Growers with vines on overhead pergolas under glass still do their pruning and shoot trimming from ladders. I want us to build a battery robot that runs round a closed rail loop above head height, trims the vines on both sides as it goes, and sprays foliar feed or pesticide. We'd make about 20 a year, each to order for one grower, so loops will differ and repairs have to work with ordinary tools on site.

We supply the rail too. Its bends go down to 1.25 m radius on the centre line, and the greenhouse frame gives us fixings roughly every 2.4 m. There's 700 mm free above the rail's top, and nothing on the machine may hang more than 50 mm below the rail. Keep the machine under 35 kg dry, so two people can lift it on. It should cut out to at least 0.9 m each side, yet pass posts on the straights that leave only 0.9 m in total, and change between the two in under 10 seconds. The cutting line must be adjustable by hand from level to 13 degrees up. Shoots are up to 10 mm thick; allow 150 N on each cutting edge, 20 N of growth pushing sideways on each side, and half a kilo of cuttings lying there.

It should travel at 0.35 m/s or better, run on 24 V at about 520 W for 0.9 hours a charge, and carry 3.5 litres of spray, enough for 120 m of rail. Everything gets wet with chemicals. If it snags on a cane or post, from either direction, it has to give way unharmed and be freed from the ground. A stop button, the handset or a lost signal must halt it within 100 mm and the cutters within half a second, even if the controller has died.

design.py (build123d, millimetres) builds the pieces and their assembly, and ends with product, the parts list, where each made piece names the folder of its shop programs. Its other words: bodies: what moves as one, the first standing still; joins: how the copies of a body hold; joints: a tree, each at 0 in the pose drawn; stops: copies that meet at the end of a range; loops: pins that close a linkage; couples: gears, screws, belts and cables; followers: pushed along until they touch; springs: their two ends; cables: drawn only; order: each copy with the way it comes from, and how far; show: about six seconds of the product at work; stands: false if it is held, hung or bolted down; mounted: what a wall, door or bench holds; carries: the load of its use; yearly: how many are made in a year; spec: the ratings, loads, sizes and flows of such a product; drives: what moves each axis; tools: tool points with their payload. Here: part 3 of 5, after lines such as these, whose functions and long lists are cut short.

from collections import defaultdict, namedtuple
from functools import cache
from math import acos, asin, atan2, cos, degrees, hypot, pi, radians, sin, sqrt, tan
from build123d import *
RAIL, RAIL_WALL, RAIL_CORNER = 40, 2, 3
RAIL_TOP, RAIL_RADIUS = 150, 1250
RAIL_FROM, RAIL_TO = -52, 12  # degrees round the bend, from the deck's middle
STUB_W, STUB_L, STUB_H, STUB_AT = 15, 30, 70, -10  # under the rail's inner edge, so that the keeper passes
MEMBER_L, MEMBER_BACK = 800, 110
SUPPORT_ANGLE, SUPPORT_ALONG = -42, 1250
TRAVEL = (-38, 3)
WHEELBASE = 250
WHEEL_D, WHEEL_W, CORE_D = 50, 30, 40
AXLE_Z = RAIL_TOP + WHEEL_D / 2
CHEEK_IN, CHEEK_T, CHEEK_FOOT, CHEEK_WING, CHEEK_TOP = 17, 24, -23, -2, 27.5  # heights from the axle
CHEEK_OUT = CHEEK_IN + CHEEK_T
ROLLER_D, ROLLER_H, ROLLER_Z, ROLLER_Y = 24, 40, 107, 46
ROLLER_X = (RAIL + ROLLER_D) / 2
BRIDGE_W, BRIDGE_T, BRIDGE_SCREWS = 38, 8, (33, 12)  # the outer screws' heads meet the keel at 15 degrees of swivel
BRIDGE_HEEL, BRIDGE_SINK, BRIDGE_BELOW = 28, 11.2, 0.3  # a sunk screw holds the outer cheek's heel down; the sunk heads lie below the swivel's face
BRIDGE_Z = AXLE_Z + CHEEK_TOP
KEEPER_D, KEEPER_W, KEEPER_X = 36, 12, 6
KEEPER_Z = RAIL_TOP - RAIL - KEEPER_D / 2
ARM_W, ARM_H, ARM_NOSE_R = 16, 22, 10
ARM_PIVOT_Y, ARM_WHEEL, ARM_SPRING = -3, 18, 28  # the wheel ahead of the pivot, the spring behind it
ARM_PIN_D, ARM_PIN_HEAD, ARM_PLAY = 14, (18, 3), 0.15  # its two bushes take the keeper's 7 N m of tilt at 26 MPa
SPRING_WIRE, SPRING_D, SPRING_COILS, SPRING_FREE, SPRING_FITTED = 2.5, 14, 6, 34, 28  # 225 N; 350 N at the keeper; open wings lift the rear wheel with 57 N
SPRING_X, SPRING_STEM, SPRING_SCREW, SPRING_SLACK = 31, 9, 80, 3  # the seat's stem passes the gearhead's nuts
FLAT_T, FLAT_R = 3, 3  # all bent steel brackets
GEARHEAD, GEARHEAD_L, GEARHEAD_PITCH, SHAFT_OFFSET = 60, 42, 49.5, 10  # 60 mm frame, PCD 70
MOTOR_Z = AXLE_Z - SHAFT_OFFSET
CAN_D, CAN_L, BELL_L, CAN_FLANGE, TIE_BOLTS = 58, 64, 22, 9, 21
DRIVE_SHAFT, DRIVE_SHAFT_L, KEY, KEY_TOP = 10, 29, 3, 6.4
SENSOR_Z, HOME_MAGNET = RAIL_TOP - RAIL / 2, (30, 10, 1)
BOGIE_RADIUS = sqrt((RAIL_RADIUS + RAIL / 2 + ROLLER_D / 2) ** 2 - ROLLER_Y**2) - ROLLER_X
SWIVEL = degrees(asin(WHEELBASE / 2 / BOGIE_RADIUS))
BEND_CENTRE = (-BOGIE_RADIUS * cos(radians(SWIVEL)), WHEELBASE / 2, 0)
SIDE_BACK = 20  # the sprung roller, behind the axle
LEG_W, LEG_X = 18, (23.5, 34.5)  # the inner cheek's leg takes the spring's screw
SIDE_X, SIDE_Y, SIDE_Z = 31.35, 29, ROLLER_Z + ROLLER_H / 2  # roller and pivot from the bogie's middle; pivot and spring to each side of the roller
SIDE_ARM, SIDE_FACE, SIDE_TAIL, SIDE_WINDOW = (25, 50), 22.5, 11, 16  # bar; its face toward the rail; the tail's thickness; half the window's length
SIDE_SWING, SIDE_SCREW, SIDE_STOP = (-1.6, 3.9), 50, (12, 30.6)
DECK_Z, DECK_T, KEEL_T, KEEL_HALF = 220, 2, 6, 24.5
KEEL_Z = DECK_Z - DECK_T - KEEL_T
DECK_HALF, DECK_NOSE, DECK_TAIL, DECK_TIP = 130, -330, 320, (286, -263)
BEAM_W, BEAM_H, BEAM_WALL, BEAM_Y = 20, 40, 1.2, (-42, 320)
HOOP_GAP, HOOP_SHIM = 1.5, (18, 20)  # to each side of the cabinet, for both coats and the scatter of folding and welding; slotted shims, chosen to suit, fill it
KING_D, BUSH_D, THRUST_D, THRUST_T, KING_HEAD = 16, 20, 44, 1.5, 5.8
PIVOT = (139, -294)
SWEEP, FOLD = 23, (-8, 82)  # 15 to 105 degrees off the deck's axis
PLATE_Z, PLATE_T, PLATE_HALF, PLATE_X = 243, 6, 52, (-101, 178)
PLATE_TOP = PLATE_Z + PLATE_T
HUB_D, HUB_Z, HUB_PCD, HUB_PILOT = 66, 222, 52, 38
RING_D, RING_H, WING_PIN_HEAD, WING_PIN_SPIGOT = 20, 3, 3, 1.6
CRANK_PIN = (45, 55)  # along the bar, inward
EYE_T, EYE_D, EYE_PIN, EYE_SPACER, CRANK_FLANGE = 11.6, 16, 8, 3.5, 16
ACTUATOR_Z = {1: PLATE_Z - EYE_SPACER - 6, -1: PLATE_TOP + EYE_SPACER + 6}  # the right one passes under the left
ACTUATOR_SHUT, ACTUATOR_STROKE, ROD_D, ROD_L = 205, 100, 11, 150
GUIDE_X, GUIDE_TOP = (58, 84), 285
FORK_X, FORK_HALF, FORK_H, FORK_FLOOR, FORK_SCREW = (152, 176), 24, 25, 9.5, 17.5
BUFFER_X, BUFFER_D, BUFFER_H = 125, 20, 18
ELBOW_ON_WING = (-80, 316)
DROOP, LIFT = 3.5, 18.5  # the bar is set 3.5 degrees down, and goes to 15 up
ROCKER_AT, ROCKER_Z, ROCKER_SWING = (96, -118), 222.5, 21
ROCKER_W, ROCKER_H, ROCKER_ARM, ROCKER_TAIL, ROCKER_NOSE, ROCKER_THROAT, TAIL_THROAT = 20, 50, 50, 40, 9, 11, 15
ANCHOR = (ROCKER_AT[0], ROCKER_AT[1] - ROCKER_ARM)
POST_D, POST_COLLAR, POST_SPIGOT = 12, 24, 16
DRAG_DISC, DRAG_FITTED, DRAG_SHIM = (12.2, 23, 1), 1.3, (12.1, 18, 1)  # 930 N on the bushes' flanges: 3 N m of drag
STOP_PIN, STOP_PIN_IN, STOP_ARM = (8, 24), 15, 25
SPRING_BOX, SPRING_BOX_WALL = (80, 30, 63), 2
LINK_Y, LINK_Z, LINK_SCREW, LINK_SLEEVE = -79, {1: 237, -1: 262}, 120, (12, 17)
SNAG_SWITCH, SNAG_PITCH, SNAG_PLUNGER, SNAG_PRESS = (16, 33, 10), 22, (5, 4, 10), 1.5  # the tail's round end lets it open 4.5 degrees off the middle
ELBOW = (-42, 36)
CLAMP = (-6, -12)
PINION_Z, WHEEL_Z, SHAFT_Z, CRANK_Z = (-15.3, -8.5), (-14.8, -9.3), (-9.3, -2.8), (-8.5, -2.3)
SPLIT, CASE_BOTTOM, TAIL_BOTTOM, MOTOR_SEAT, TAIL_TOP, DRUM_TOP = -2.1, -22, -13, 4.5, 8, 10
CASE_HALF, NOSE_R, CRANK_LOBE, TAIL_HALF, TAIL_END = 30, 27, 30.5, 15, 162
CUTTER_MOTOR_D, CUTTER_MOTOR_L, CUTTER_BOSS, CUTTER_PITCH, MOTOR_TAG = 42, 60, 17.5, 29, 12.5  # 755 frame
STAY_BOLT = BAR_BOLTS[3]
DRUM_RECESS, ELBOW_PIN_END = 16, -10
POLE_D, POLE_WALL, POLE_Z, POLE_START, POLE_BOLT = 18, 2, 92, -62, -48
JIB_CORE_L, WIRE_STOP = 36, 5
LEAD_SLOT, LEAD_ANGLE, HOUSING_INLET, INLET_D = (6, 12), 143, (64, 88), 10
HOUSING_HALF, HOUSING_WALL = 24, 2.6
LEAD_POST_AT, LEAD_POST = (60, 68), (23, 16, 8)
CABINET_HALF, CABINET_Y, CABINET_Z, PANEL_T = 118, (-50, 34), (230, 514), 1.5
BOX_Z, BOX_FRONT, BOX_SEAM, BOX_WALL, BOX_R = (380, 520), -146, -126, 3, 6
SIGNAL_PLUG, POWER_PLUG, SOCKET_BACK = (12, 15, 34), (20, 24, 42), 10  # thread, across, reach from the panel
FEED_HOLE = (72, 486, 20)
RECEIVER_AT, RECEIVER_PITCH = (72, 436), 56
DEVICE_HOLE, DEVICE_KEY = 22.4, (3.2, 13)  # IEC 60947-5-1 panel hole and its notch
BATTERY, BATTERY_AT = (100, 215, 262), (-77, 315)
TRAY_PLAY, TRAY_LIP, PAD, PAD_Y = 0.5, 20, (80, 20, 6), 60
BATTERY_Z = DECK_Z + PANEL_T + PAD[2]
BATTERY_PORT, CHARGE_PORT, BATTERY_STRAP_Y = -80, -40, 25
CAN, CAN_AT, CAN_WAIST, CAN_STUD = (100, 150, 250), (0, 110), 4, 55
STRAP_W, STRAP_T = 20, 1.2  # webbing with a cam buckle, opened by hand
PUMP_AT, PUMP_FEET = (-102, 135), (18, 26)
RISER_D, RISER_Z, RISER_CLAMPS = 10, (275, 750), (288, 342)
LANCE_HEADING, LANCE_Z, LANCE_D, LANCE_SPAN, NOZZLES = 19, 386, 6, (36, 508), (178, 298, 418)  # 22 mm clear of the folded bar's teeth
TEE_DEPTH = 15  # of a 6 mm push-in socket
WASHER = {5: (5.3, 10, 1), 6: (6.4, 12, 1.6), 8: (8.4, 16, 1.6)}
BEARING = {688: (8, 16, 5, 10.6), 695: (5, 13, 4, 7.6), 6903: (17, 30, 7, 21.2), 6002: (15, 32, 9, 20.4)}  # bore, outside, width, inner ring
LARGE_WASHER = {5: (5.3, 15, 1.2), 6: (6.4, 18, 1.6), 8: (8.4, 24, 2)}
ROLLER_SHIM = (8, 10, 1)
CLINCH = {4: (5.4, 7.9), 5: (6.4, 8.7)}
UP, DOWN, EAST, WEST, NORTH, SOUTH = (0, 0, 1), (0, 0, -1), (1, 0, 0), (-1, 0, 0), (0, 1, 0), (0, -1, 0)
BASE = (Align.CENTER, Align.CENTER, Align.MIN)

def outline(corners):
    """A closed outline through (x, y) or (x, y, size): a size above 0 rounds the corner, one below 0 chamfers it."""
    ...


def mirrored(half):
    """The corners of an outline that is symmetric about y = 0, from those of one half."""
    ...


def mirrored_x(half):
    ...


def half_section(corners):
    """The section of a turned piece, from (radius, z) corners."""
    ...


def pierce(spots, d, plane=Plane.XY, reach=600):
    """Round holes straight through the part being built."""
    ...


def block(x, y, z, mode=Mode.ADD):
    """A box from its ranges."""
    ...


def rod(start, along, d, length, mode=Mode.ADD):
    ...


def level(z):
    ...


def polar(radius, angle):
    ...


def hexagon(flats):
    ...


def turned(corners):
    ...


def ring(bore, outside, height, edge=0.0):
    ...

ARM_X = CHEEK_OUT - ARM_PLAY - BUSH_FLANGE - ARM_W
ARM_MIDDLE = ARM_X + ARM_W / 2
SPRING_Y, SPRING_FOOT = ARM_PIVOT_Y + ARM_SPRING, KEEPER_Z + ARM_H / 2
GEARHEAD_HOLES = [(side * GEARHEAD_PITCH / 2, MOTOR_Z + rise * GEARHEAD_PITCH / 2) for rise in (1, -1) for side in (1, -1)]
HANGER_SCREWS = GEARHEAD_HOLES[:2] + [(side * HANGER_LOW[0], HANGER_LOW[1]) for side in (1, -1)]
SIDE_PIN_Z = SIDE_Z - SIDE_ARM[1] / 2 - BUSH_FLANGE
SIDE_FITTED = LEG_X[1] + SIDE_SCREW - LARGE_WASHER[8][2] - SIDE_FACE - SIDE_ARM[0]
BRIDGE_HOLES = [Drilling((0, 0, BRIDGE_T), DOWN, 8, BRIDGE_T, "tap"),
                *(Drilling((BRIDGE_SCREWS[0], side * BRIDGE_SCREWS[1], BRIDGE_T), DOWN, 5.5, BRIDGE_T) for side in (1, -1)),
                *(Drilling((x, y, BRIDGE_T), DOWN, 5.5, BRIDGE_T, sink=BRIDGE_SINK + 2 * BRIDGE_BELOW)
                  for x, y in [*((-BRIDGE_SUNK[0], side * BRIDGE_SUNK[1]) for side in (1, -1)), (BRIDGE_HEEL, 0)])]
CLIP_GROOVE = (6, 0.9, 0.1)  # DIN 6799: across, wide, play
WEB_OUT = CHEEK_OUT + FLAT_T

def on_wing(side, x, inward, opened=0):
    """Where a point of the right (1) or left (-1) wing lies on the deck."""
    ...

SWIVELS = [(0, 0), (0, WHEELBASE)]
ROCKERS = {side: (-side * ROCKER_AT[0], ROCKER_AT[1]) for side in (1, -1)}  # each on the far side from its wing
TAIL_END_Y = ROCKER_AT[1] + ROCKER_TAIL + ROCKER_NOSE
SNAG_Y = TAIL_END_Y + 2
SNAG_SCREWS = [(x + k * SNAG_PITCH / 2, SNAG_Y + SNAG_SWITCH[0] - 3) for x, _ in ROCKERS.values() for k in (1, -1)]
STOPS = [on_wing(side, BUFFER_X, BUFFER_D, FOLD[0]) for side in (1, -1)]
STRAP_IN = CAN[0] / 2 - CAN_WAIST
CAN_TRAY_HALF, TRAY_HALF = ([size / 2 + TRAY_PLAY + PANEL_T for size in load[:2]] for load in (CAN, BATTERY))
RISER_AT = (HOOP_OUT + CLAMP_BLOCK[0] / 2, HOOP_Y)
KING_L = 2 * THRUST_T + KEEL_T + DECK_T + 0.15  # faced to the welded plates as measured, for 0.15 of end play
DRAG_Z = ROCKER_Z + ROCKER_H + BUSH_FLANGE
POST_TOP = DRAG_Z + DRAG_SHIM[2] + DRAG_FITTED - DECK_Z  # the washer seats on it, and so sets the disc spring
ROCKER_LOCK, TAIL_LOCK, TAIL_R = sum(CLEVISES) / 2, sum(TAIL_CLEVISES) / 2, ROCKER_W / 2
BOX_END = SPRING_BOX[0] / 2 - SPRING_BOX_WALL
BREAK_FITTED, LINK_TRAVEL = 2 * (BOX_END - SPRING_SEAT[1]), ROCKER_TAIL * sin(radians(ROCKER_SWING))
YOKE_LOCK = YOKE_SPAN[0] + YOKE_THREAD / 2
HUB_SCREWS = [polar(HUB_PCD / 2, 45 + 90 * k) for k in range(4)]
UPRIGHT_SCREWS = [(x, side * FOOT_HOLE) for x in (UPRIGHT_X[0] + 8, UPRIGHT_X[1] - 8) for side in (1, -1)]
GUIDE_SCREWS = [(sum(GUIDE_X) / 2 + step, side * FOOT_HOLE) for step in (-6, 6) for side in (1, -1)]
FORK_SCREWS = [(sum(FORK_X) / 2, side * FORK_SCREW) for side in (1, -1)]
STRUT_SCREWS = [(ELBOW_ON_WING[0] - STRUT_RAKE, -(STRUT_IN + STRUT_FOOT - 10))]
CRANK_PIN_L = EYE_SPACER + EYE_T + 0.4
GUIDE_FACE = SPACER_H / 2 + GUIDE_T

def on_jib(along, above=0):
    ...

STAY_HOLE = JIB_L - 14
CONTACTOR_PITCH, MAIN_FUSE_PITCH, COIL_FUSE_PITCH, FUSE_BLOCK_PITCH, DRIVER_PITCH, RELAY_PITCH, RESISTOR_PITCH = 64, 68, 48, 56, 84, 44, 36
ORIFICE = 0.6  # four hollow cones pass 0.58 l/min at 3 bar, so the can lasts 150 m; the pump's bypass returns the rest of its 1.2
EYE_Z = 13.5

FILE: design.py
def make_disc_spring():
    bore, outside, thick = DRAG_DISC
    return turned([(bore / 2, 0), (outside / 2, DRAG_FITTED - thick), (outside / 2, DRAG_FITTED), (bore / 2, thick)])


def make_hoop_shim():
    """From its screw; the slot opens toward +x, and the other end stands out as a grip."""
    long, high = HOOP_SHIM
    with BuildPart() as part:
        extrude(outline(mirrored([(-long / 2, high / 2, 2), (long / 2, high / 2, 2)])), HOOP_GAP)
        block((0, long), (-2.25, 2.25), (0, HOOP_GAP), Mode.SUBTRACT)
        pierce([(0, 0)], 4.5)
    return part.part


def inlet_fitting(bore, head):
    """From the wall's outer face; its barb catches behind the wall."""
    r, wall = INLET_D / 2 - 0.05, HOUSING_WALL + 0.1
    hollow = [(r - 1, -0.5), (r - 1, -5)]
    return turned([*hollow, (r - 0.3, -5), (r + 0.5, -wall), (r, -wall), (r, 0), (r + 1, 0), (r + 1, head, 0.6), (bore / 2, head), (bore / 2, -0.5)])


def make_magnet():
    with BuildPart() as part:
        Box(*HOME_MAGNET, align=BASE)
    return part.part


def make_insert(d, length):
    return turned([(d / 2, -length), (d / 2 + 0.5, -length), (d / 2 + 0.5, 0), (d / 2, 0)])


def make_clinch_nut(d):
    shank, body = CLINCH[d]
    return turned([(d / 2, -0.9), (shank / 2, -0.9), (shank / 2, 0), (body / 2, 0), (body / 2, 2), (d / 2, 2)])


def make_gland():
    with BuildPart() as part:
        revolve(half_section([(3, -8), (6, -8), (6, 5.5), (8.4, 5.5), (8.4, 16), (6, 22), (3, 22)]), Axis.Z)
        extrude(hexagon(15), 3.5)
        pierce([(0, 0)], 6)
    return part.part


FEED_WAYS = [polar(5.5, 60 * k) for k in range(6)] + [(0, 0)]


def make_grommet():
    """Its membrane closes round seven leads."""
    r, grip = FEED_HOLE[2] / 2, BOX_WALL + PANEL_T
    with BuildPart() as part:
        revolve(half_section([(0, -2), (r + 3, -2, 1), (r + 3, 0), (r, 0), (r, grip), (r + 1, grip), (r + 1, grip + 2, -0.8), (r - 2, grip + 2), (r - 2, -1), (0, -1)]), Axis.Z)
        pierce(FEED_WAYS, 3.5)
    return part.part


def make_buffer():
    return turned([(0, 8), (3, 8), (3, 0), (BUFFER_D / 2, 0), (BUFFER_D / 2, BUFFER_H, 2), (0, BUFFER_H)])


def make_stud(d, length):
    return turned([(0, 0), (d / 2, 0), (d / 2, length, -0.12 * d), (0, length)])


def make_socket(size):
    """From the panel's outer face: a thread for its nut, a sealing flange, and a thread for its plug."""
    r, flange = size[0] / 2, size[1] / 2 + 1
    return turned([(0, -SOCKET_BACK), (r, -SOCKET_BACK, -0.5), (r, 0), (flange, 0), (flange, 3, -0.5), (r, 3), (r, 12, -0.5), (0, 12)])


def make_plug(size):
    r, grip, reach = size[0] / 2, size[1] / 2, size[2]
    return turned([(r, 3), (grip, 3, -0.5), (grip, 16, -0.5), (grip - 1.5, 16), (grip - 1.5, reach - 8), (grip - 3.5, reach), (0, reach), (0, 13), (r, 13)])


def make_grease_nipple():
    """Angled, so that the gun comes from the side."""
    with BuildPart() as part:
        rod((0, 0, 0), DOWN, 6, 5.5)
        extrude(hexagon(9), 9)
        add(Plane((0, 0, 5), z_dir=(0, 1, 1)) * Solid.revolve(half_section([(0, 0), (2.5, 0), (2.5, 10), (3.25, 11.5), (2.2, 14), (0, 14)]), 360, Axis.Z))
    return part.part

def webbing(corners, buckle):
    """A closed strap round the corners of a section, with its cam buckle on top."""
    with BuildPart() as part:
        extrude(Plane.XZ * offset(outline(corners), STRAP_T), STRAP_W / 2, both=True)
        extrude(Plane.XZ * outline(corners), STRAP_W / 2, both=True, mode=Mode.SUBTRACT)
        extrude(Plane.XZ * outline(mirrored_x([(15, buckle + STRAP_T / 2), (15, buckle + 10, 4)])), STRAP_W / 2, both=True)
    return part.part


def make_can_strap():
    top = CAN[2] - CAN_WAIST
    return webbing(mirrored_x([(CAN_TRAY_HALF[0], -PANEL_T - DECK_T), (CAN_TRAY_HALF[0], TRAY_LIP - PANEL_T), (STRAP_IN, top, 8)]), top)


def make_battery_strap():
    top = BATTERY_Z - DECK_Z + BATTERY[2]
    return webbing(mirrored_x([(TRAY_HALF[0], 0, 2 * PANEL_T), (TRAY_HALF[0], TRAY_LIP), (BATTERY[0] / 2, top)]), top)


def make_cable_clip(d):
    """The cable runs along x, d / 2 + 3 over the face that the clip sticks to."""
    with BuildPart() as part:
        Box(12, 12, 1.5, align=BASE)
        extrude(Plane.YZ * outline(mirrored_x([(d / 2 + 1.5, 0), (d / 2 + 1.5, d + 4.5, d / 2)])), 2.5, both=True)
        pierce([(0, d / 2 + 3)], d, Plane.YZ)
    return part.part


def make_tube_plug(d, wall):
    ribs = d / 2 - wall + 0.2
    return turned([(0, -8), (ribs, -8, -0.5), (ribs, 0), (d / 2, 0), (d / 2, 3, 1.5), (0, 3)])


def box_plug(w, h, wall):
    with BuildPart() as part:
        with BuildSketch():
            RectangleRounded(w, h, RAIL_CORNER)
        extrude(amount=3)
        fillet(part.edges().group_by(Axis.Z)[-1], 2)
        with BuildSketch():
            RectangleRounded(w - 2 * wall + 0.4, h - 2 * wall + 0.4, 2)
        extrude(amount=-8)
    return part.part


def make_lamp():
    return turned([(0, -4), (1.4, -4), (1.4, 0), (2.9, 0), (2.9, 1), (2.5, 1), (2.5, 8.6, 2.4), (0, 8.6)])


# ---------------------------------------------------------------- Bought units

def make_gearmotor():
    """Gearhead and can, along z from the mounting face; the shaft lies SHAFT_OFFSET toward +y."""
    with BuildPart() as part:
        with BuildSketch():
            RectangleRounded(GEARHEAD, GEARHEAD, 4)
        extrude(amount=GEARHEAD_L)
        rod((0, 0, GEARHEAD_L), UP, CAN_D, CAN_L)
        add(Pos(0, 0, GEARHEAD_L + CAN_FLANGE) * Solid.revolve(half_section([(CAN_D / 2 - 0.6, 0), (CAN_D / 2, 0), (CAN_D / 2, 1), (CAN_D / 2 - 0.6, 1)]), 360, Axis.Z), mode=Mode.SUBTRACT)  # seam at the front shield
        rod((0, SHAFT_OFFSET, 0), DOWN, 18, 3)
        rod((0, SHAFT_OFFSET, -3), UP, DRIVE_SHAFT + 0.04, 25, Mode.SUBTRACT)
        rod((0, SHAFT_OFFSET, 12), UP, 16, 6, Mode.SUBTRACT)
        pierce([(y, z - MOTOR_Z) for y, z in GEARHEAD_HOLES], 4.5)
    return part.part


def make_gearmotor_bell():
    with BuildPart() as part:
        revolve(half_section([(0, 0), (CAN_D / 2 + 0.5, 0), (CAN_D / 2 + 0.5, BELL_L, 2), (14, BELL_L), (13, BELL_L + 3), (9, BELL_L + 3), (9, BELL_L + 1), (0, BELL_L + 1)]), Axis.Z)
        for side in (1, -1):
            rod((side * 24, 0, BELL_L / 2), (side, 0, 0), 14, 8, Mode.SUBTRACT)
            rod((0, side * TIE_BOLTS, BELL_L), UP, 7, 2)  # the tie bolts' heads
            block((-0.5, 0.5), (side * TIE_BOLTS - 3.5, side * TIE_BOLTS + 3.5), (BELL_L + 1, BELL_L + 2), Mode.SUBTRACT)
    return part.part


def make_brush_cap():
    with BuildPart() as part:
        revolve(half_section([(0, 0), (7, 0), (7, 7, 1), (0, 7)]), Axis.Z)
        block((-7, 7), (-0.6, 0.6), (5.5, 7), Mode.SUBTRACT)
    return part.part


def make_gearmotor_shaft():
    with BuildPart() as part:
        r = DRIVE_SHAFT / 2 - 0.01
        revolve(half_section([(0, -DRIVE_SHAFT_L), (r, -DRIVE_SHAFT_L, -0.5), (r, 12.05), (7.8, 12.05), (7.8, 17.95), (r, 17.95), (r, 21), (0, 21)]), Axis.Z)
        block((0, KEY_TOP - 0.2), (-KEY / 2 + 0.01, KEY / 2 - 0.01), (2 - DRIVE_SHAFT_L, -7))
    return part.part


ACTUATOR_GEARS = (22, 42)


def make_actuator_case():
    """From its rear eye along x."""
    nose, (rear, front), r = ACTUATOR_SHUT - 25, ACTUATOR_GEARS, EYE_D / 2
    with BuildPart() as part:
        extrude(level(-EYE_T / 2) * outline(mirrored([(-r, r, r - 0.1), (rear, r)])), EYE_T)
        extrude(Plane.YZ.offset(rear) * outline(mirrored([(-12, 11.5, 4), (35, 11.5, 10)])), front - rear)
        extrude(Plane.YZ.offset(front) * outline(mirrored([(-10, 8, 2), (10, 8, 2)])), nose - 8 - front)
        extrude(Plane.YZ.offset(nose - 8) * outline(mirrored([(-10.5, 8.5, 2), (10.5, 8.5, 2)])), 8)
        rod((front, 23, 0), EAST, 22, 52)
        rod((ACTUATOR_SHUT - ROD_L, 0, 0), EAST, 13.1, ACTUATOR_STROKE + 10, Mode.SUBTRACT)
        rod((nose - 30, 0, 0), EAST, ROD_D + 0.1, 30, Mode.SUBTRACT)
        pierce([(0, 0)], EYE_PIN)
    return part.part


def make_actuator_rod():
    """Its eye at the origin."""
    with BuildPart() as part:
        rod((-ROD_L, 0, 0), EAST, 13, 10)
        rod((-ROD_L, 0, 0), EAST, ROD_D, ROD_L)
        rod((0, 0, -EYE_T / 2), UP, EYE_D, EYE_T)
        pierce([(0, 0)], EYE_PIN)
    return part.part


def make_cutter_motor():
    r = CUTTER_MOTOR_D / 2
    with BuildPart() as part:
        revolve(half_section([(2.52, -4), (CUTTER_BOSS / 2, -4, -0.4), (CUTTER_BOSS / 2, 0), (r, 0, 1), (r, CUTTER_MOTOR_L, 1), (7, CUTTER_MOTOR_L), (7, CUTTER_MOTOR_L + 3), (2.52, CUTTER_MOTOR_L + 3),
                              (2.52, CUTTER_MOTOR_L - 8), (15, CUTTER_MOTOR_L - 8), (15, 9), (2.52, 9)]), Axis.Z)
        for side in (1, -1):
            rod((0, side * CUTTER_PITCH / 2, 0), UP, 4, 7, Mode.SUBTRACT)
            block((side * MOTOR_TAG - 0.5, side * MOTOR_TAG + 0.5), (-3, 3), (CUTTER_MOTOR_L, CUTTER_MOTOR_L + 6))
    return part.part


def make_cutter_rotor():
    end = PINION_Z[0] - MOTOR_SEAT
    return turned([(0, end), (2.5, end, -0.3), (2.5, 9.05), (4, 9.05), (4, 11), (14.5, 11), (14.5, CUTTER_MOTOR_L - 10), (4, CUTTER_MOTOR_L - 10), (4, CUTTER_MOTOR_L - 8.05), (2.5, CUTTER_MOTOR_L - 8.05),
                   (2.5, CUTTER_MOTOR_L + 3), (0, CUTTER_MOTOR_L + 3)])


def make_lead_post():
    with BuildPart() as part:
        Box(*LEAD_POST, align=BASE)
        rod((0, 0, LEAD_POST[2]), UP, 4, 7)
    return part.part


def make_snag_switch():
    """From the face with its plunger, along x."""
    wide, long, high = SNAG_SWITCH
    across, thick, deep = SNAG_PLUNGER
    with BuildPart() as part:
        block((0, wide), (-long / 2, long / 2), (0, high))
        block((0, deep - SNAG_Y + TAIL_END_Y + 0.5), (-across / 2 - 0.05, across / 2 + 0.05), ((high - thick) / 2 - 0.05, (high + thick) / 2 + 0.05), Mode.SUBTRACT)
        pierce([(wide - 3, k * SNAG_PITCH / 2) for k in (1, -1)], 3.2)
    return part.part


def make_snag_plunger():
    """From the tip of its roller."""
    across, thick, deep = SNAG_PLUNGER
    with BuildPart() as part:
        block((across / 2, deep), (-across / 2, across / 2), (-thick / 2, thick / 2))
        rod((across / 2, 0, -thick / 2), UP, across, thick)
    return part.part


def make_home_sensor():
    return turned([(0, 0), (6, 0, -0.5), (6, 40), (3, 40), (3, 44), (0, 44)])


def make_battery():
    w, d, h = BATTERY
    with BuildPart() as part:
        with BuildSketch():
            RectangleRounded(w, d, 5)
        extrude(amount=h)
        rod((0, BATTERY_PORT, h), UP, POWER_PLUG[1] + 2, 3)
        rod((0, BATTERY_PORT, h), UP, POWER_PLUG[0], 12)
        rod((0, CHARGE_PORT, h), UP, 20, 12)  # the charging socket's cap
    return part.part


def footed_unit(size, pitch, d, terminals):
    """A switch or fuse body on a foot with two screw holes along x, and terminal posts on top."""
    w, deep, high = size
    with BuildPart() as part:
        with BuildSketch():
            RectangleRounded(pitch + 12, min(deep, 22), 4)
        extrude(amount=3)
        with BuildSketch():
            RectangleRounded(w, deep, 3)
        extrude(amount=high)
        for x, y in terminals:
            rod((x, y, high), UP, 5, 6)
        pierce([(side * pitch / 2, 0) for side in (1, -1)], d)
    return part.part


CONTACTOR_POSTS, FUSE_POSTS = [(-14, 8), (14, 8), (-14, -12), (14, -12)], [(-16, 0), (16, 0)]
COIL_FUSE_POSTS, RECEIVER_POSTS = [(-9, 0), (9, 0)], [(-14, -16), (14, -16), (14, 16)]  # the receiver: chain in, chain out, data
DRIVER_POSTS = [(28, -8), (28, 8), (-28, -8), (-28, 8), (0, -20)]  # supply, motor, signals
BLOCK_POSTS = [(x, y) for x in (-15, -5, 5, 15) for y in (-14, 14)]
RELAY_POSTS, RESISTOR_POSTS = [(-9, 9), (-9, -9), (0, 0), (9, 9), (9, -9)], [(-6, 0), (6, 0)]  # the relay: common, make, break, coil


def make_contactor():
    return footed_unit((46, 44, 38), CONTACTOR_PITCH, 4.5, CONTACTOR_POSTS)


def make_main_fuse():
    return footed_unit((50, 22, 18), MAIN_FUSE_PITCH, 4.5, FUSE_POSTS)


def make_coil_fuse():
    return footed_unit((32, 16, 18), COIL_FUSE_PITCH, 4.5, COIL_FUSE_POSTS)


def make_cutter_driver():
    return footed_unit((70, 56, 28), DRIVER_PITCH, 4.5, DRIVER_POSTS)


def make_brake_relay():
    return footed_unit((28, 28, 28), RELAY_PITCH, 4.5, RELAY_POSTS)


def make_brake_resistor():
    return footed_unit((20, 12, 12), RESISTOR_PITCH, 4.5, RESISTOR_POSTS)


def make_fuse_block():
    return footed_unit((44, 44, 24), FUSE_BLOCK_PITCH, 4.5, BLOCK_POSTS)


def make_receiver():
    return footed_unit((46, 56, 28), RECEIVER_PITCH, 3.4, RECEIVER_POSTS)


def device_key():
    block((-1.5, 1.5), (0, DEVICE_KEY[1] - 0.3), (-PANEL_T, 0))


def make_stop_button():
    with BuildPart() as part:
        revolve(half_section([(0, -10), (11, -10), (11, 0), (15, 0), (15, 6), (9, 8), (9, 16), (20, 17), (20, 28, 8), (0, 28)]), Axis.Z)
        device_key()
    return part.part


def make_isolator():
    with BuildPart() as part:
        revolve(half_section([(0, -10), (11, -10), (11, 0), (17, 0), (17, 6, 2), (0, 6)]), Axis.Z)
        block((-15, 15), (-3, 3), (6, 20))
        device_key()
    return part.part


def make_contact_block():
    """What a panel switch has behind the panel."""
    with BuildPart() as part:
        block((-17, 17), (-15, 15), (-42, -PANEL_T))
        rod((0, 0, -10), UP, 22, 10, Mode.SUBTRACT)
    return part.part


CAN_NECK = 45


def waist(wall):
    """The groove in which the strap lies."""
    x, top, half = STRAP_IN - wall, CAN[2] - CAN_WAIST - wall, STRAP_W / 2 + 0.3 + wall
    inside = outline(mirrored_x([(x, -1), (x, top, 8 - wall)]))
    extrude(Plane.XZ * (outline(mirrored_x([(CAN[0], -1), (CAN[0], CAN[2] + 1)])) - inside), half, both=True, mode=Mode.SUBTRACT)


def make_spray_can():
    w, long, h = CAN
    with BuildPart() as part:
        Box(w, long, h, align=BASE)
        fillet(part.edges(), 12)
        rod((0, CAN_NECK, h - 4), UP, 44, 26)
        waist(0)
        with BuildPart(mode=Mode.SUBTRACT) as room:
            with Locations((0, 0, 1.2)):
                Box(w - 2.4, long - 2.4, h - 2.4, align=BASE)
            fillet(room.edges(), 10.8)
            waist(1.2)
            rod((0, CAN_NECK, h - 6), UP, 38, 25)
        rod((0, CAN_NECK, h), UP, 9, 30, Mode.SUBTRACT)  # the suction hose's way through the cap
        rod((12, CAN_NECK, h), UP, 1.5, 30, Mode.SUBTRACT)  # vent
    return part.part


PUMP_H = 28


def make_pump():
    with BuildPart() as part:
        with BuildSketch():
            RectangleRounded(2 * PUMP_FEET[0] + 12, 2 * PUMP_FEET[1] + 12, 5)
        extrude(amount=4)
        block((-10, 10), (-20, 20), (4, PUMP_H))
        rod((0, -34, PUMP_H), NORTH, 27, 62)
        extrude(Plane.XZ.offset(34) * outline([(x, PUMP_H + z, 6) for x, z in ((-20, -20), (20, -20), (20, 20), (-20, 20))]), 28)
        for x in (-10, 10):
            rod((x, -48, PUMP_H + 20), UP, 12, 12)
            rod((x, -48, PUMP_H + 22), UP, 8, 10, Mode.SUBTRACT)  # push-in port for 8 mm tube
            rod((x, -48, PUMP_H), UP, 4, 32, Mode.SUBTRACT)
        rod((-10, -48, PUMP_H + 2), EAST, 4, 20, Mode.SUBTRACT)
        pierce([(i * PUMP_FEET[0], j * PUMP_FEET[1]) for i in (1, -1) for j in (1, -1)], 4.5)
    return part.part


def make_inlet_tee():
    """A push-in tee on the lance's end: 8 mm tube from above, drain cock below."""
    with BuildPart() as part:
        rod((0, 0, -14), UP, 11, 14 + TEE_DEPTH)
        rod((0, -26, -8), NORTH, 9, 26)
        rod((0, -22, -8), NORTH, 13, 9)
        rod((0, 0, -8), NORTH, 12, 20)
        rod((0, 10, -8), NORTH, 8, 10, Mode.SUBTRACT)
        rod((0, 0, 0), UP, LANCE_D - 0.05, TEE_DEPTH, Mode.SUBTRACT)
        rod((0, 0, -10), UP, 4, 10, Mode.SUBTRACT)
        rod((0, 0, -8), NORTH, 4, 18, Mode.SUBTRACT)
    return part.part


def make_nozzle():
    """From the face that seals on its seat."""
    with BuildPart() as part:
        extrude(hexagon(7), 3)
        rod((0, 0, 0), DOWN, 4, 4)
        rod((0, 0, 2), DOWN, 2, 6, Mode.SUBTRACT)
        pierce([(0, 0)], ORIFICE)
    return part.part


def make_wire_stop():
    return ring(2, WIRE_STOP, WIRE_STOP, 0.5)


def make_turnbuckle():
    with BuildPart() as part:
        extrude(Plane.XZ * outline(mirrored_x([(4, -16, 3), (4, 16, 3)])), 2, both=True)
        extrude(Plane.XZ * outline(mirrored_x([(2, -11, 1), (2, 11, 1)])), 2, both=True, mode=Mode.SUBTRACT)
    return part.part


# ---------------------------------------------------------------- Where the copies go, in the order of assembly

PLACES, BODIES = defaultdict(list), defaultdict(list, track=[])
JOINS, JOINTS, LOOPS, COUPLES, FOLLOWERS, STOPPED, SPRINGS, DRIVES, TOOLS = ([] for _ in range(9))
WORLD, SPOT = Location(), {}


def at(point, z=UP, x=None):
    return Location(Plane(Vector(point), x_dir=x, z_dir=z)) if z != UP or x else Pos(*point)


def where(frame, *point):
    return list((frame * Pos(*point)).position)


def way(frame, direction):
    return list((frame * Pos(*direction)).position - frame.position)


def put(piece, body, *places):
    """Notes copies of a piece on a body, and gives their names."""
    names = [f"{piece}-{len(PLACES[piece]) + k + 1}" for k in range(len(places))]
    PLACES[piece] += places
    BODIES[body] += names
    SPOT.update(zip(names, places))
    return names


def fit(copies, direction=None, travel=60, frame=WORLD):
    """A step of the assembly."""
    return [{"put": copies, **({"from": way(frame, direction), "travel": travel} if direction else {})}]


def drive_in(copies, travel=30, direction=UP):
    """Steps for screws, nuts and pins, each along its own axis."""
    steps = defaultdict(list)
    for copy in copies:
        steps[tuple(round(v, 6) for v in way(SPOT[copy], direction))].append(copy)
    return [{"put": names, "from": list(along), "travel": travel} for along, names in steps.items()]


def aside(name, steps, direction, travel, frame=WORLD):
    """A group that is built on the bench and then fitted."""
    return [{"group": name, "steps": steps}] + fit(["@" + name], direction, travel, frame)


def join(kind, copies, *others):
    JOINS.extend([copy, other, kind] for copy in copies for other in others)


def joint(name, kind, on, frame, point, axis, **more):
    """Each joint moves the body of its own name."""
    JOINTS.append({"name": name, "type": kind, "on": on, "moves": name, "at": where(frame, *point), "axis": way(frame, axis), **more})


def bearing(number, place, shaft_body, seat_body, seat):
    rings = put(f"Bearing {number} inner", shaft_body, place) + put(f"Bearing {number} outer", seat_body, place)
    join("press", rings[1:], *seat)
    return rings


def bushes(d, body, host, *faces):
    """Steps for flanged bushes that are pressed into the faces of a piece."""
    pair = put(f"Bush {d}", body, *faces)
    join("press", pair, *host)
    return drive_in(pair, 15)


def track():
    bend = lambda angle: Pos(*BEND_CENTRE) * Rot(0, 0, angle)
    supports = [bend(SUPPORT_ANGLE) * Pos(RAIL_RADIUS), bend(RAIL_TO) * Pos(RAIL_RADIUS, SUPPORT_ALONG)]
    members = put("Cross member", "track", *(s * Rot(0, 0, turn) * at((-MEMBER_BACK, 0, RAIL / 2), EAST, NORTH) for s, turn in zip(supports, (180, 0))))
    stubs = put("Rail stub", "track", *(s * Pos(STUB_AT, 0, RAIL) for s in supports))
    rail = put("Rail", "track", bend(RAIL_FROM) * Pos(0, 0, RAIL_TOP - RAIL / 2))
    magnet = put("Home magnet", "track", bend(SWIVEL) * at((RAIL_RADIUS + RAIL / 2, 0, SENSOR_Z), EAST, NORTH))
    for stub, member in zip(stubs, members):
        join("weld", [stub], member, *rail)
    join("glue", magnet, *rail)
    return fit(members) + fit(stubs, UP) + fit(rail, UP) + drive_in(magnet)


def wheel_on_pin(name, piece, height, frame, body):
    """A roller with its two bearings, pushed up its pin and clipped; the frame's z runs toward the pin's collar."""
    wheel = put(piece, name, frame)
    low, high = (bearing(688, frame * Pos(0, 0, z), body, name, wheel) for z in (0, height - BEARING[688][2]))
    clip = put("Clip", body, frame * Pos(0, 0, -CLIP_GROOVE[2] - 0.8))
    spacer = fit(put("Roller spacer", body, frame * Pos(0, 0, BEARING[688][2])), UP, height, frame) if height == ROLLER_H else []
    joint(name, "hinge", body, frame, (0, 0, height / 2), UP)
    return wheel, aside(name, fit(wheel) + fit(low, DOWN, 10, frame) + spacer + fit(high, UP, 10, frame), DOWN, height + 8, frame) + drive_in(clip, 14, WEST)


BOGIE = {"front": Rot(0, 0, -SWIVEL), "rear": Pos(0, WHEELBASE) * Rot(0, 0, SWIVEL)}


def bogie(end):
    frame, body, wheel = BOGIE[end], f"{end} bogie", "drive wheel" if end == "front" else "idle wheel"
    across = lambda x, y=0, z=AXLE_Z: frame * at((x, y, z), EAST, NORTH)
    core, tyre, inward = put("Wheel core", wheel, across(0)), put("Tyre", wheel, across(-WHEEL_W / 2)), frame * Rot(0, 0, 180)
    seats = [half * at((CHEEK_IN, 0, AXLE_Z), EAST, NORTH) for half in (frame, inward)]
    outer, inner = put("Bogie cheek", body, seats[0]), put("Inner cheek", body, seats[1])
    rings = [bearing(6903, seat, wheel, body, cheek) for seat, cheek in zip(seats, (outer, inner))]
    spots = [frame * Pos(ROLLER_X, y, ROLLER_Z) for y in (ROLLER_Y, -ROLLER_Y)]
    pins, pivot = put("Roller pin", body, *spots), put("Side pin", body, inward * Pos(SIDE_X, SIDE_Y - SIDE_BACK, SIDE_PIN_Z))
    join("press", [pair[0] for pair in rings], *core)
    join("press", pins, *outer)
    join("press", pivot, *inner)
    steps = fit(outer) + fit(rings[0], WEST, 12, frame) + fit(pins, DOWN, 20)
    for k, spot in enumerate(spots):
        steps += wheel_on_pin(f"{end} outer roller {k + 1}", "Side roller", ROLLER_H, spot * Rot(0, 0, 180), body)[1]
    join("glue", tyre, *core)
    joint(wheel, "hinge", body, frame, (0, 0, AXLE_Z), EAST)
    steps += aside(wheel, fit(core) + fit(tyre, WEST, 45, frame), WEST, 30, frame)
    steps += aside(f"{end} inner cheek", fit(inner) + fit(rings[1], EAST, 12, frame) + fit(pivot, DOWN, 20), WEST, 20, frame)
    steps += fit(put("Bogie bridge", body, frame * Pos(0, 0, BRIDGE_Z)), UP)
    for piece, holes, below in (("Sunk screw M5x16", BRIDGE_HOLES[3:], BRIDGE_BELOW), ("Cap screw M5x16", BRIDGE_HOLES[1:3], 0)):
        steps += drive_in(put(piece, body, *(frame * Pos(0, 0, BRIDGE_Z - below) * Pos(*hole.at) for hole in holes)))
    if end == "front":
        mount = across(WEB_OUT, 0, MOTOR_Z)
        bell = mount * Pos(0, 0, GEARHEAD_L + CAN_L)
        shaft = put("Gearmotor shaft", wheel, across(WEB_OUT))
        motor = put("Gearmotor", body, mount)
        steps += fit(put("Drive bracket", body, frame), EAST, 30, frame) + fit(motor + put("Gearmotor end bell", body, bell) + shaft, EAST, 60, frame)
        steps += drive_in(put("Brush cap", body, *(bell * at((side * 24, 0, BELL_L / 2), (side, 0, 0)) for side in (1, -1))), 12)
        for piece, holes in (("Cap screw M4x55", GEARHEAD_HOLES[:2]), ("Cap screw M4x50", GEARHEAD_HOLES[2:])):
            steps += drive_in(put(piece, body, *(across(WEB_OUT + GEARHEAD_L, y, z) for y, z in holes)), 95)
        steps += drive_in(put("Lock nut M4", body, *(frame * at((CHEEK_OUT, y, z), WEST, NORTH) for y, z in GEARHEAD_HOLES[2:])), 10)
        # 4 N m and 160 rpm at the gearhead's shaft are 160 N and 0.42 m/s along the rail. The tyre rolls on the rail's top, so a positive turn carries it forward, against the travel's sense.
        DRIVES.append({"joint": wheel, "by": motor + shaft, "rated": 4, "peak": 10, "speed": 960})
        COUPLES.append({"follows": "travel", "drive": wheel, "ratio": -WHEEL_D / 2 / BOGIE_RADIUS, "between": ["Rail-1", *tyre], "friction": True, "planet": True})
    else:
        steps += fit(put("Keeper hanger", body, frame), EAST, 30, frame)
        steps += drive_in(put("Cap screw M4x12", body, *(across(WEB_OUT, y, z) for y, z in HANGER_SCREWS)))
        steps += drive_in(put("Home sensor", body, across(RAIL / 2 + 5, 0, SENSOR_Z)), 40)
        steps += drive_in(put("Thin nut M12x1", body, across(WEB_OUT, 0, SENSOR_Z), frame * at((CHEEK_OUT, 0, SENSOR_Z), WEST, UP)), 26)
    return aside(body, steps, UP, 160) + side_guide(end, inward * Pos(0, -SIDE_BACK), inner) + keeper(end)


def side_guide(end, frame, cheek):
    """A sprung arm presses its roller against the rail's inner face; the frame's x runs away from that face."""
    body, name, wheel, (_, high) = f"{end} bogie", f"{end} side arm", f"{end} inner roller", SIDE_ARM
    arm, foot, width = put("Side arm", name, frame * at((SIDE_X, 0, SIDE_Z), EAST, NORTH)), frame * Pos(SIDE_X, 0, ROLLER_Z), BEARING[688][2]
    roller = put("Side roller", wheel, foot)
    low, top = (bearing(688, foot * Pos(0, 0, z), name, wheel, roller) for z in (0, ROLLER_H - width))
    spacer, shims = put("Roller spacer", name, foot * Pos(0, 0, width)), put("Roller shim", name, *(foot * Pos(0, 0, z) for z in (-ROLLER_SHIM[2], ROLLER_H)))
    axle = put("Side axle", name, frame * Pos(SIDE_X, 0, SIDE_Z - high / 2))
    join("press", axle, *arm)
    joint(name, "hinge", body, frame, (SIDE_X, SIDE_Y, SIDE_Z), UP, range=SIDE_SWING)
    joint(wheel, "hinge", name, frame, (SIDE_X, 0, SIDE_Z), UP)
    steps = fit(arm) + bushes(POST_D, name, arm, *(frame * at((SIDE_X, SIDE_Y, SIDE_Z + k * high / 2), (0, 0, k)) for k in (1, -1)))
    steps += aside(wheel, fit(roller) + fit(low, DOWN, 10) + fit(spacer, UP, ROLLER_H) + fit(top, UP, 10), EAST, 35, frame) + fit(shims, EAST, 30, frame) + drive_in(axle, high + 5)
    under, along = frame * at((SIDE_X, SIDE_Y, SIDE_PIN_Z), DOWN), lambda x: frame * at((x, -SIDE_Y, SIDE_Z), EAST, NORTH)
    steps = aside(name, steps, DOWN, high + 8) + drive_in(put("Large washer M6", body, under)) + drive_in(put("Button screw M6x12", body, under * Pos(0, 0, LARGE_WASHER[6][2])), 15)
    tail = SIDE_FACE + SIDE_ARM[0]
    spring, stop = put("Side spring", body, along(tail)), put("Side stop", body, along(tail + SIDE_FITTED - SIDE_STOP[1]))
    FOLLOWERS.append({"joint": name, "between": [*roller, "Rail-1"], "toward": -1})
    SPRINGS.append({"copy": spring[0], "from": [name, where(along(tail), 0, 0, 0)], "to": [body, where(along(tail), 0, 0, SIDE_FITTED)]})
    STOPPED.extend({"joint": name, "at": swing, "between": [*arm, *other]} for swing, other in zip(SIDE_SWING, (cheek, stop)))
    bolt, washer = put("Shoulder screw 8x50", body, along(LEG_X[1])), put("Large washer M8", body, along(tail + SIDE_FITTED))
    join("press", stop, *bolt)
    return steps + drive_in(spring) + aside(f"{end} side screw", fit(bolt) + drive_in(washer, SIDE_SCREW + 15, DOWN) + drive_in(stop, SIDE_SCREW + 15, DOWN), EAST, SIDE_SCREW + 15, frame)


def keeper(end):
    """A sprung arm holds a wheel up against the rail, and so presses the top wheel down."""
    frame, body, name = BOGIE[end], f"{end} bogie", f"{end} keeper arm"
    across = lambda x, z=EAST, y=ARM_PIVOT_Y: frame * at((x, y, KEEPER_Z), z, NORTH)
    arm = put("Keeper arm", name, frame * at((ARM_MIDDLE, ARM_PIVOT_Y, KEEPER_Z), SOUTH, UP))
    seat = across(KEEPER_X, y=ARM_PIVOT_Y - ARM_WHEEL)
    axle = put("Keeper axle", name, seat)
    join("press", axle, *arm)
    joint(name, "hinge", body, frame, (ARM_MIDDLE, ARM_PIVOT_Y, KEEPER_Z), WEST, range=[-5.5, 0])  # the 1.7 mm that a rail's joint may ask
    wheel, mounting = wheel_on_pin(f"{end} keeper", "Keeper wheel", KEEPER_W, seat, name)
    FOLLOWERS.append({"joint": name, "between": [*wheel, "Rail-1"], "toward": 1})
    pivot = put("Keeper pivot", body, across(CHEEK_OUT, WEST))
    stack = lambda z, up=UP: frame * at((SPRING_X, SPRING_Y, SPRING_FOOT + z), up, NORTH)
    spring = put("Keeper spring", body, stack(0))
    SPRINGS.append({"copy": spring[0], "from": [name, where(stack(0), 0, 0, 0)], "to": [body, where(stack(SPRING_FITTED), 0, 0, 0)]})
    lining = bushes(ARM_PIN_D, name, arm, across(ARM_X, WEST), across(ARM_X + ARM_W))
    steps = fit(put("Keeper seat", body, stack(SPRING_FITTED)), DOWN, 85) + fit(spring, DOWN, 65)
    steps += aside(name, fit(arm) + lining + fit(axle, WEST, 20, frame) + drive_in(pivot, 22) + mounting, DOWN, 50)
    # The long screw draws the tail up against the spring while the pivot is screwed on. It is then backed off, and left to its thread locker.
    return steps + drive_in(put(f"Cap screw M6x{SPRING_SCREW}", body, stack(-ARM_H - SPRING_SLACK, DOWN)), SPRING_SCREW + 2) + drive_in(put("Button screw M8x16", body, across(WEB_OUT)))


BEAM_X, BEAM_TOP = DECK_HALF + BEAM_W / 2, DECK_Z + BEAM_H / 2
HOME_CLIPS = [at((DECK_HALF, y, DECK_Z - 11), WEST, NORTH) for y in (30, 160)]
PUMP_CLIPS = [at((-BEAM_X, y, BEAM_TOP), UP, NORTH) for y in (-25, 50)]
TRAVEL_CLIP = Pos(BEAM_X, BEAM_Y[0] + 8, BEAM_TOP)  # keeps the motor's cable under the sweep of the teeth


def under_deck(spots):
    return [at((x, y, DECK_Z - DECK_T), DOWN) for x, y in spots]


def deck():
    plate, keel = put("Deck", "deck", Pos(0, 0, DECK_Z - DECK_T)), put("Keel", "deck", Pos(0, 0, KEEL_Z))
    beams = put("Side beam", "deck", *(at((side * BEAM_X, BEAM_Y[0], DECK_Z), NORTH, EAST) for side in (1, -1)))
    hoop, clamps = put("Hoop", "deck", WORLD), put("Riser clamp", "deck", *(Pos(*RISER_AT, z) for z in RISER_CLAMPS))
    join("weld", clamps, *hoop)  # drilled in line afterwards
    box = put("Spring box", "deck", Pos(0, LINK_Y, DECK_Z))
    join("weld", keel + beams + hoop + box, *plate)  # MIG, in stitches
    swivels = put("Swivel bush", "deck", *(Pos(x, y, KEEL_Z - THRUST_T) for x, y in SWIVELS))
    posts = put("Rocker post", "deck", *(Pos(x, y, DECK_Z) for x, y in ROCKERS.values()))
    join("press", swivels + posts, *keel)
    steps = aside("deck frame", fit(plate) + fit(keel, DOWN) + fit(beams[:1], EAST) + fit(beams[1:], WEST) + fit(hoop + box, UP) + fit(clamps, EAST, 30) + fit(swivels, DOWN, 20) + fit(posts, UP, 20), UP, 100)
    for beam, side in zip(beams, (1, -1)):
        plugs = put("Beam plug", "deck", *(at((side * BEAM_X, y, DECK_Z), out, EAST) for y, out in zip(BEAM_Y, (SOUTH, NORTH))))
        join("press", plugs, beam)
        steps += drive_in(plugs, 12)
    steps += fit(put("Thrust washer", "deck", *(Pos(x, y, DECK_Z) for x, y in SWIVELS)), UP, 20)
    for end, frame in BOGIE.items():
        steps += drive_in(put("King pin", f"{end} bogie", frame * Pos(0, 0, BRIDGE_Z + BRIDGE_T)))
        steps += drive_in(put("Sunk screw M8x25", f"{end} bogie", frame * Pos(0, 0, BRIDGE_Z + BRIDGE_T + KING_L + KING_HEAD)))
    JOINTS.insert(0, {"name": "travel", "type": "hinge", "on": "track", "moves": "front bogie", "at": [*BEND_CENTRE[:2], RAIL_TOP], "axis": UP, "range": TRAVEL})
    JOINTS.insert(1, {"name": "front swivel", "type": "hinge", "on": "front bogie", "moves": "deck", "at": [0, 0, DECK_Z], "axis": UP})
    JOINTS.insert(2, {"name": "rear travel", "type": "hinge", "on": "track", "moves": "rear bogie", "at": [*BEND_CENTRE[:2], RAIL_TOP], "axis": UP})
    LOOPS.append({"between": ["deck", "rear bogie"], "at": [0, WHEELBASE, DECK_Z], "axis": UP})  # the rear swivel
    clips = put("Cable clip 4", "deck", *HOME_CLIPS, *PUMP_CLIPS) + put("Cable clip 6", "deck", TRAVEL_CLIP)
    for clip, beam in zip(clips, (0, 0, 1, 1, 0)):
        join("glue", [clip], beams[beam])
    steps += drive_in(clips, 12) + drive_in(put("Rubber buffer", "deck", *(Pos(x, y, DECK_Z) for x, y in STOPS)))
    return steps + drive_in(put("Button screw M6x8", "deck", *under_deck(STOPS)), 14)


HAND = {1: "right", -1: "left"}
WING = {side: Pos(side * PIVOT[0], PIVOT[1]) * Rot(0, 0, 90 - side * SWEEP) for side in HAND}
CUTTER = {side: WING[side] * Pos(ELBOW_ON_WING[0], 0, ELBOW_ON_WING[1]) * Rot(0, DROOP, 0) * Pos(-ELBOW[0], 0, -ELBOW[1]) for side in HAND}


def actuator_frame(side):
    """From the anchor toward the crank pin, with the motor to the rear; and the length between the eyes."""
    start, end = (Vector(*spot, ACTUATOR_Z[side]) for spot in ((-side * ANCHOR[0], ANCHOR[1]), on_wing(side, *CRANK_PIN)))
    return at(start, (0, 0, side), end - start), (end - start).length


ROCKER = {side: at((*ROCKERS[side], ROCKER_Z), SOUTH, EAST) for side in HAND}
SNAG = {side: at((x, SNAG_Y, DECK_Z), UP, NORTH) for side, (x, _) in ROCKERS.items()}

def rocker_pin(side, arm, lock):
    """Steps for the pin at one end of a rocker, and its set screw."""
    body, frame, out = f"{HAND[side]} rocker", ROCKER[side], 1 if arm > 0 else -1
    return (drive_in(put("Rocker pin", body, frame * at((0, 0, arm), NORTH)), 55)
            + drive_in(put("Set screw M4x5", body, frame * at((0, lock, arm + out * (EYE_PIN / 2 + 5)), (0, 0, out))), 10))


def rocker(side):
    """Carries the actuator's rear eye: it swings outward when the wing is pushed back, and inward when the wing is pulled open."""
    body, frame = f"{HAND[side]} rocker", ROCKER[side]
    arm, stop = put("Rocker", body, frame), put("Stop pin", body, frame * at((0, STOP_PIN_IN, STOP_ARM), SOUTH))
    join("press", stop, *arm)
    joint(body, "hinge", "deck", frame, (0, ROCKER_H / 2, 0), (0, -side, 0), range=[-ROCKER_SWING, ROCKER_SWING])
    STOPPED.extend({"joint": body, "at": k * ROCKER_SWING, "between": [*stop, "Keel-1"]} for k in (-1, 1))
    steps = fit(arm) + bushes(POST_D, body, arm, frame * at((0, 0, 0), SOUTH), frame * at((0, ROCKER_H, 0), NORTH)) + fit(stop, DOWN, 20)
    return aside(body, steps, NORTH, 25) + rocker_pin(side, ROCKER_ARM, ROCKER_LOCK)


def centring_link(side):
    """A screw with a sleeve at each end runs through the spring. Pushed or pulled, one sleeve lifts its seat off the box's wall, while the other seat stays on the opposite wall."""
    hand, frame = HAND[side], at((0, LINK_Y, LINK_Z[side]), UP, (-side, 0, 0))
    link, inward = f"{hand} link", lambda k, x: frame * at((k * x, 0, 0), (-k, 0, 0), NORTH)
    yoke = put("Link yoke", link, frame * Pos(ROCKER_AT[0]) * Rot(90 - 90 * side, 0, 0))
    joint(link, "slide", "deck", frame, (BOX_END, 0, 0), EAST, range=[-LINK_TRAVEL, LINK_TRAVEL])
    LOOPS.append({"between": [link, f"{hand} rocker"], "type": "slot", "at": [ROCKERS[side][0], ROCKER_AT[1] + ROCKER_TAIL, LINK_Z[side]], "axis": UP, "along": NORTH})
    seats, sleeves, ends = [], [], []
    for k, name in ((1, f"{hand} near seat"), (-1, f"{hand} far seat")):
        seats += put("Spring seat", name, inward(k, BOX_END))
        sleeves += put("Link sleeve", link, inward(k, BOX_END + LINK_SLEEVE[1]))
        joint(name, "slide", "deck", frame, (k * BOX_END, 0, 0), (-k, 0, 0), range=[0, LINK_TRAVEL])
        FOLLOWERS.append({"joint": name, "between": [seats[-1], sleeves[-1]], "toward": -1})
        ends.append([name, where(frame, k * BREAK_FITTED / 2, 0, 0)])
    spring = put("Breakaway spring", "deck", inward(1, BREAK_FITTED / 2))
    SPRINGS.append({"copy": spring[0], "from": ends[0], "to": ends[1]})
    steps = aside(f"{hand} spring", fit(spring) + drive_in(seats, 25, DOWN), UP, 60)  # squeezed in a clamp until it is in the box
    steps += drive_in(sleeves, 6, DOWN) + fit(yoke, NORTH, 22)
    bolt = put(f"Cap screw M6x{LINK_SCREW}", link, frame * at((-BOX_END - LINK_SLEEVE[1], 0, 0), WEST, NORTH))
    steps += [{"put": bolt, "path": [[side * (LINK_SCREW + 2), 0, 0], [0, 22, 0], [0, 0, 300]]}]  # through the other rocker's empty clevis
    return steps + drive_in(put("Set screw M4x5", link, SPOT[yoke[0]] * at((YOKE_LOCK, 3 + 5, 0), NORTH)), 10)


def breakaway():
    tops = lambda z: [Pos(x, y, z) for x, y in ROCKERS.values()]
    steps = drive_in(put("Drag shim", "deck", *tops(DRAG_Z))) + drive_in(put("Disc spring", "deck", *tops(DRAG_Z + DRAG_SHIM[2]))) + drive_in(put("Large washer M8", "deck", *tops(DECK_Z + POST_TOP)))
    steps += drive_in(put("Button screw M8x12", "deck", *tops(DECK_Z + POST_TOP + LARGE_WASHER[8][2])))
    steps += centring_link(1) + centring_link(-1)
    lid = put("Spring box plug", "deck", Pos(0, LINK_Y, DECK_Z + SPRING_BOX[2]))
    join("press", lid, "Spring box-1")
    steps += drive_in(lid, 12)
    for side, hand in HAND.items():
        name, tip = f"{hand} snag switch", SNAG[side] * Pos(TAIL_END_Y - SNAG_Y, 0, SNAG_SWITCH[2] / 2)
        switch = put("Snag switch", "deck", SNAG[side]) + put("Snag switch plunger", name, tip)
        joint(name, "slide", "deck", tip, (SNAG_PLUNGER[2] / 2, 0, 0), WEST, range=[0, SNAG_PRESS])
        FOLLOWERS.append({"joint": name, "between": [switch[1], BODIES[f"{hand} rocker"][0]], "toward": 1})
        steps += rocker_pin(side, -ROCKER_TAIL, TAIL_LOCK) + fit(switch, NORTH, 20)
    return steps + drive_in(put("Cap screw M3x20", "deck", *(Pos(x, y, DECK_Z + SNAG_SWITCH[2]) for x, y in SNAG_SCREWS))) + drive_in(put("Lock nut M3", "deck", *under_deck(SNAG_SCREWS)), 12)


def wing(side):
    frame, body, hand = WING[side], f"{HAND[side]} fold", HAND[side]
    on_plate = lambda spots, z: [frame * Pos(x, side * y, z) for x, y in spots]
    under_plate = lambda spots: [place * at((0, 0, 0), DOWN, EAST) for place in on_plate(spots, PLATE_Z)]
    joint(body, "hinge", "deck", frame, (0, 0, PLATE_Z), (0, 0, -side), range=FOLD, after={f"{hand} rocker": 0})
    seat, width = frame * Pos(0, 0, HUB_Z) * Rot(0, 0, 90 - 90 * side), BEARING[6002][2]
    hub, stop = put("Wing hub", body, seat), put("Stop pin", body, seat * at((0, -STOP_ARM, STOP_PIN_IN), DOWN))
    join("press", stop, *hub)
    STOPPED.append({"joint": body, "at": FOLD[1], "between": [*stop, "Deck-1"]})
    rings = put("Hub ring", "deck", *(frame * Pos(0, 0, DECK_Z + k * (RING_H + width)) for k in range(2)))
    low, high = (bearing(6002, frame * Pos(0, 0, DECK_Z + RING_H + k * (RING_H + width)), "deck", body, hub) for k in range(2))
    steps = fit(hub) + fit(stop, DOWN, 20) + fit(low, DOWN, 15) + fit(rings[1:], UP, 20) + fit(high, UP, 15)
    steps += fit(put("Wing plate", body, frame * (Pos(0, 0, PLATE_Z) if side > 0 else at((0, 0, PLATE_TOP), DOWN, EAST))), UP)
    steps += drive_in(put("Button screw M4x16", body, *on_plate(HUB_SCREWS, PLATE_TOP)))
    steps += drive_in(put("Rubber buffer", body, frame * at((BUFFER_X, 0, PLATE_Z), DOWN))) + drive_in(put("Button screw M6x12", body, frame * Pos(BUFFER_X, 0, PLATE_TOP)))
    top = frame * Pos(0, 0, PLATE_TOP)
    uprights = put("Elbow upright" if side > 0 else "Left upright", body, top) + put("Right upright", body, top)
    guides = put("Case guide", body, *(top * Pos(sum(GUIDE_X) / 2) * Rot(0, 0, turn) for turn in (0, 180)))
    strut, strut_screws = (put("Elbow strut", body, top * Pos(STRUT_SCREWS[0][0])), STRUT_SCREWS) if side < 0 else ([], [])
    steps += fit(uprights + guides + strut + put("Bar fork", body, top * Pos(sum(FORK_X) / 2)), UP, 110)
    steps += drive_in(put("Button screw M5x16", body, *on_plate(UPRIGHT_SCREWS + GUIDE_SCREWS, PLATE_TOP + FLAT_T)) + put("Cap screw M5x40", body, *on_plate(FORK_SCREWS, PLATE_TOP + FORK_H)), 45)
    steps += drive_in(put("Button screw M5x30", body, *under_plate(strut_screws)), 35)
    steps += drive_in(put("Lock nut M5", body, *under_plate(UPRIGHT_SCREWS + GUIDE_SCREWS + FORK_SCREWS), *on_plate(strut_screws, PLATE_TOP + FLAT_T)), 25)

    line, length = actuator_frame(side)
    swing, slide = f"{hand} actuator swing", f"{hand} actuator"
    ram = put("Actuator", swing, line) + put("Actuator rod", slide, line * Pos(length))
    face = frame * at((CRANK_PIN[0], side * CRANK_PIN[1], PLATE_Z if side > 0 else PLATE_TOP), (0, 0, -side))
    steps += drive_in(put("Crank pin", body, face)) + fit(ram, (0, 0, -side), 40) + drive_in(put("Large washer M5", body, face * Pos(0, 0, CRANK_PIN_L)))
    steps += drive_in(put("Button screw M5x30", body, face * Pos(0, 0, CRANK_PIN_L + LARGE_WASHER[5][2])), 35) + drive_in(put("Lock nut M5", body, face * at((0, 0, -PLATE_T), DOWN)), 12)
    steps += rocker(side)
    joint(swing, "hinge", f"{hand} rocker", line, (0, 0, 0), UP)
    joint(slide, "slide", swing, line, (length, 0, 0), EAST, range=[hypot(*(a - b for a, b in zip(on_wing(-1, *CRANK_PIN, end), ANCHOR))) - length for end in FOLD])
    LOOPS.append({"between": [slide, body], "at": where(line, length, 0, 0), "axis": UP})
    DRIVES.append({"joint": body, "by": ram, "rated": 12, "peak": 20, "speed": 12})  # 300 N, and 500 N stalled, on the least lever, 40 mm; at work the lever is 65

    steps = fit(rings[:1], UP, 20) + aside(f"{hand} wing", steps, UP, 100) + drive_in(put("Wing pin", "deck", frame * Pos(0, 0, DECK_Z - WING_PIN_SPIGOT)), 40)
    steps += drive_in(put("Sunk screw M8x20", "deck", frame * at((0, 0, KEEL_Z), DOWN)), 25)

    head, elbow = f"{hand} head setting", lambda y, out: frame * at((ELBOW_ON_WING[0], y, ELBOW_ON_WING[1]), out)
    steps += aside(f"{hand} cutter", cutter(side), UP, 150)
    if side > 0:
        steps += drive_in(put("Shoulder screw 8x40", body, elbow(CASE_HALF, SOUTH)), 62) + drive_in(put("Lock nut M6", body, elbow(CASE_HALF + FLAT_T, NORTH)))
    else:
        steps += drive_in(put("Shoulder screw 8x30", head, elbow(ELBOW_PIN_END, NORTH)), 45) + drive_in(put("Washer M6", head, elbow(ELBOW_PIN_END, SOUTH)))
        steps += drive_in(put("Lock nut M6", head, elbow(ELBOW_PIN_END - WASHER[6][2], SOUTH)))
    clamps = lambda y: [CUTTER[side] * at((CLAMP[0], k * y, CLAMP[1]), (0, k, 0)) for k in (1, -1)]
    steps += drive_in(put("Washer M6", head, *clamps(CASE_HALF + FLAT_T)), 20)
    screws = put("Cap screw M6x16", head, *clamps(CASE_HALF + FLAT_T + WASHER[6][2]))
    joint(head, "hinge", body, frame, (ELBOW_ON_WING[0], 0, ELBOW_ON_WING[1]), SOUTH, range=[0, LIFT], holds_by=[screws[0], uprights[0]])  # both screws clamp, one in each upright
    STOPPED.extend({"joint": head, "at": end, "between": [screws[0], uprights[0]]} for end in (0, LIFT))
    return steps + drive_in(screws, 20)


STAY_TOP, STAY_FOOT = on_jib(STAY_HOLE, -POLE_D / 2), Vector(STAY_BOLT - 3.9, 0, GUIDE_FACE + EYE_Z + 3.9)
STAY_STOP = on_jib(STAY_HOLE, -sqrt((POLE_D / 2 - POLE_WALL) ** 2 - (WIRE_STOP / 2 - 0.5) ** 2))  # crimped on the wire, inside the tube
STAY_WAY = (STAY_FOOT - STAY_TOP).normalized()
TURNBUCKLE_AT = STAY_TOP + STAY_WAY * 105
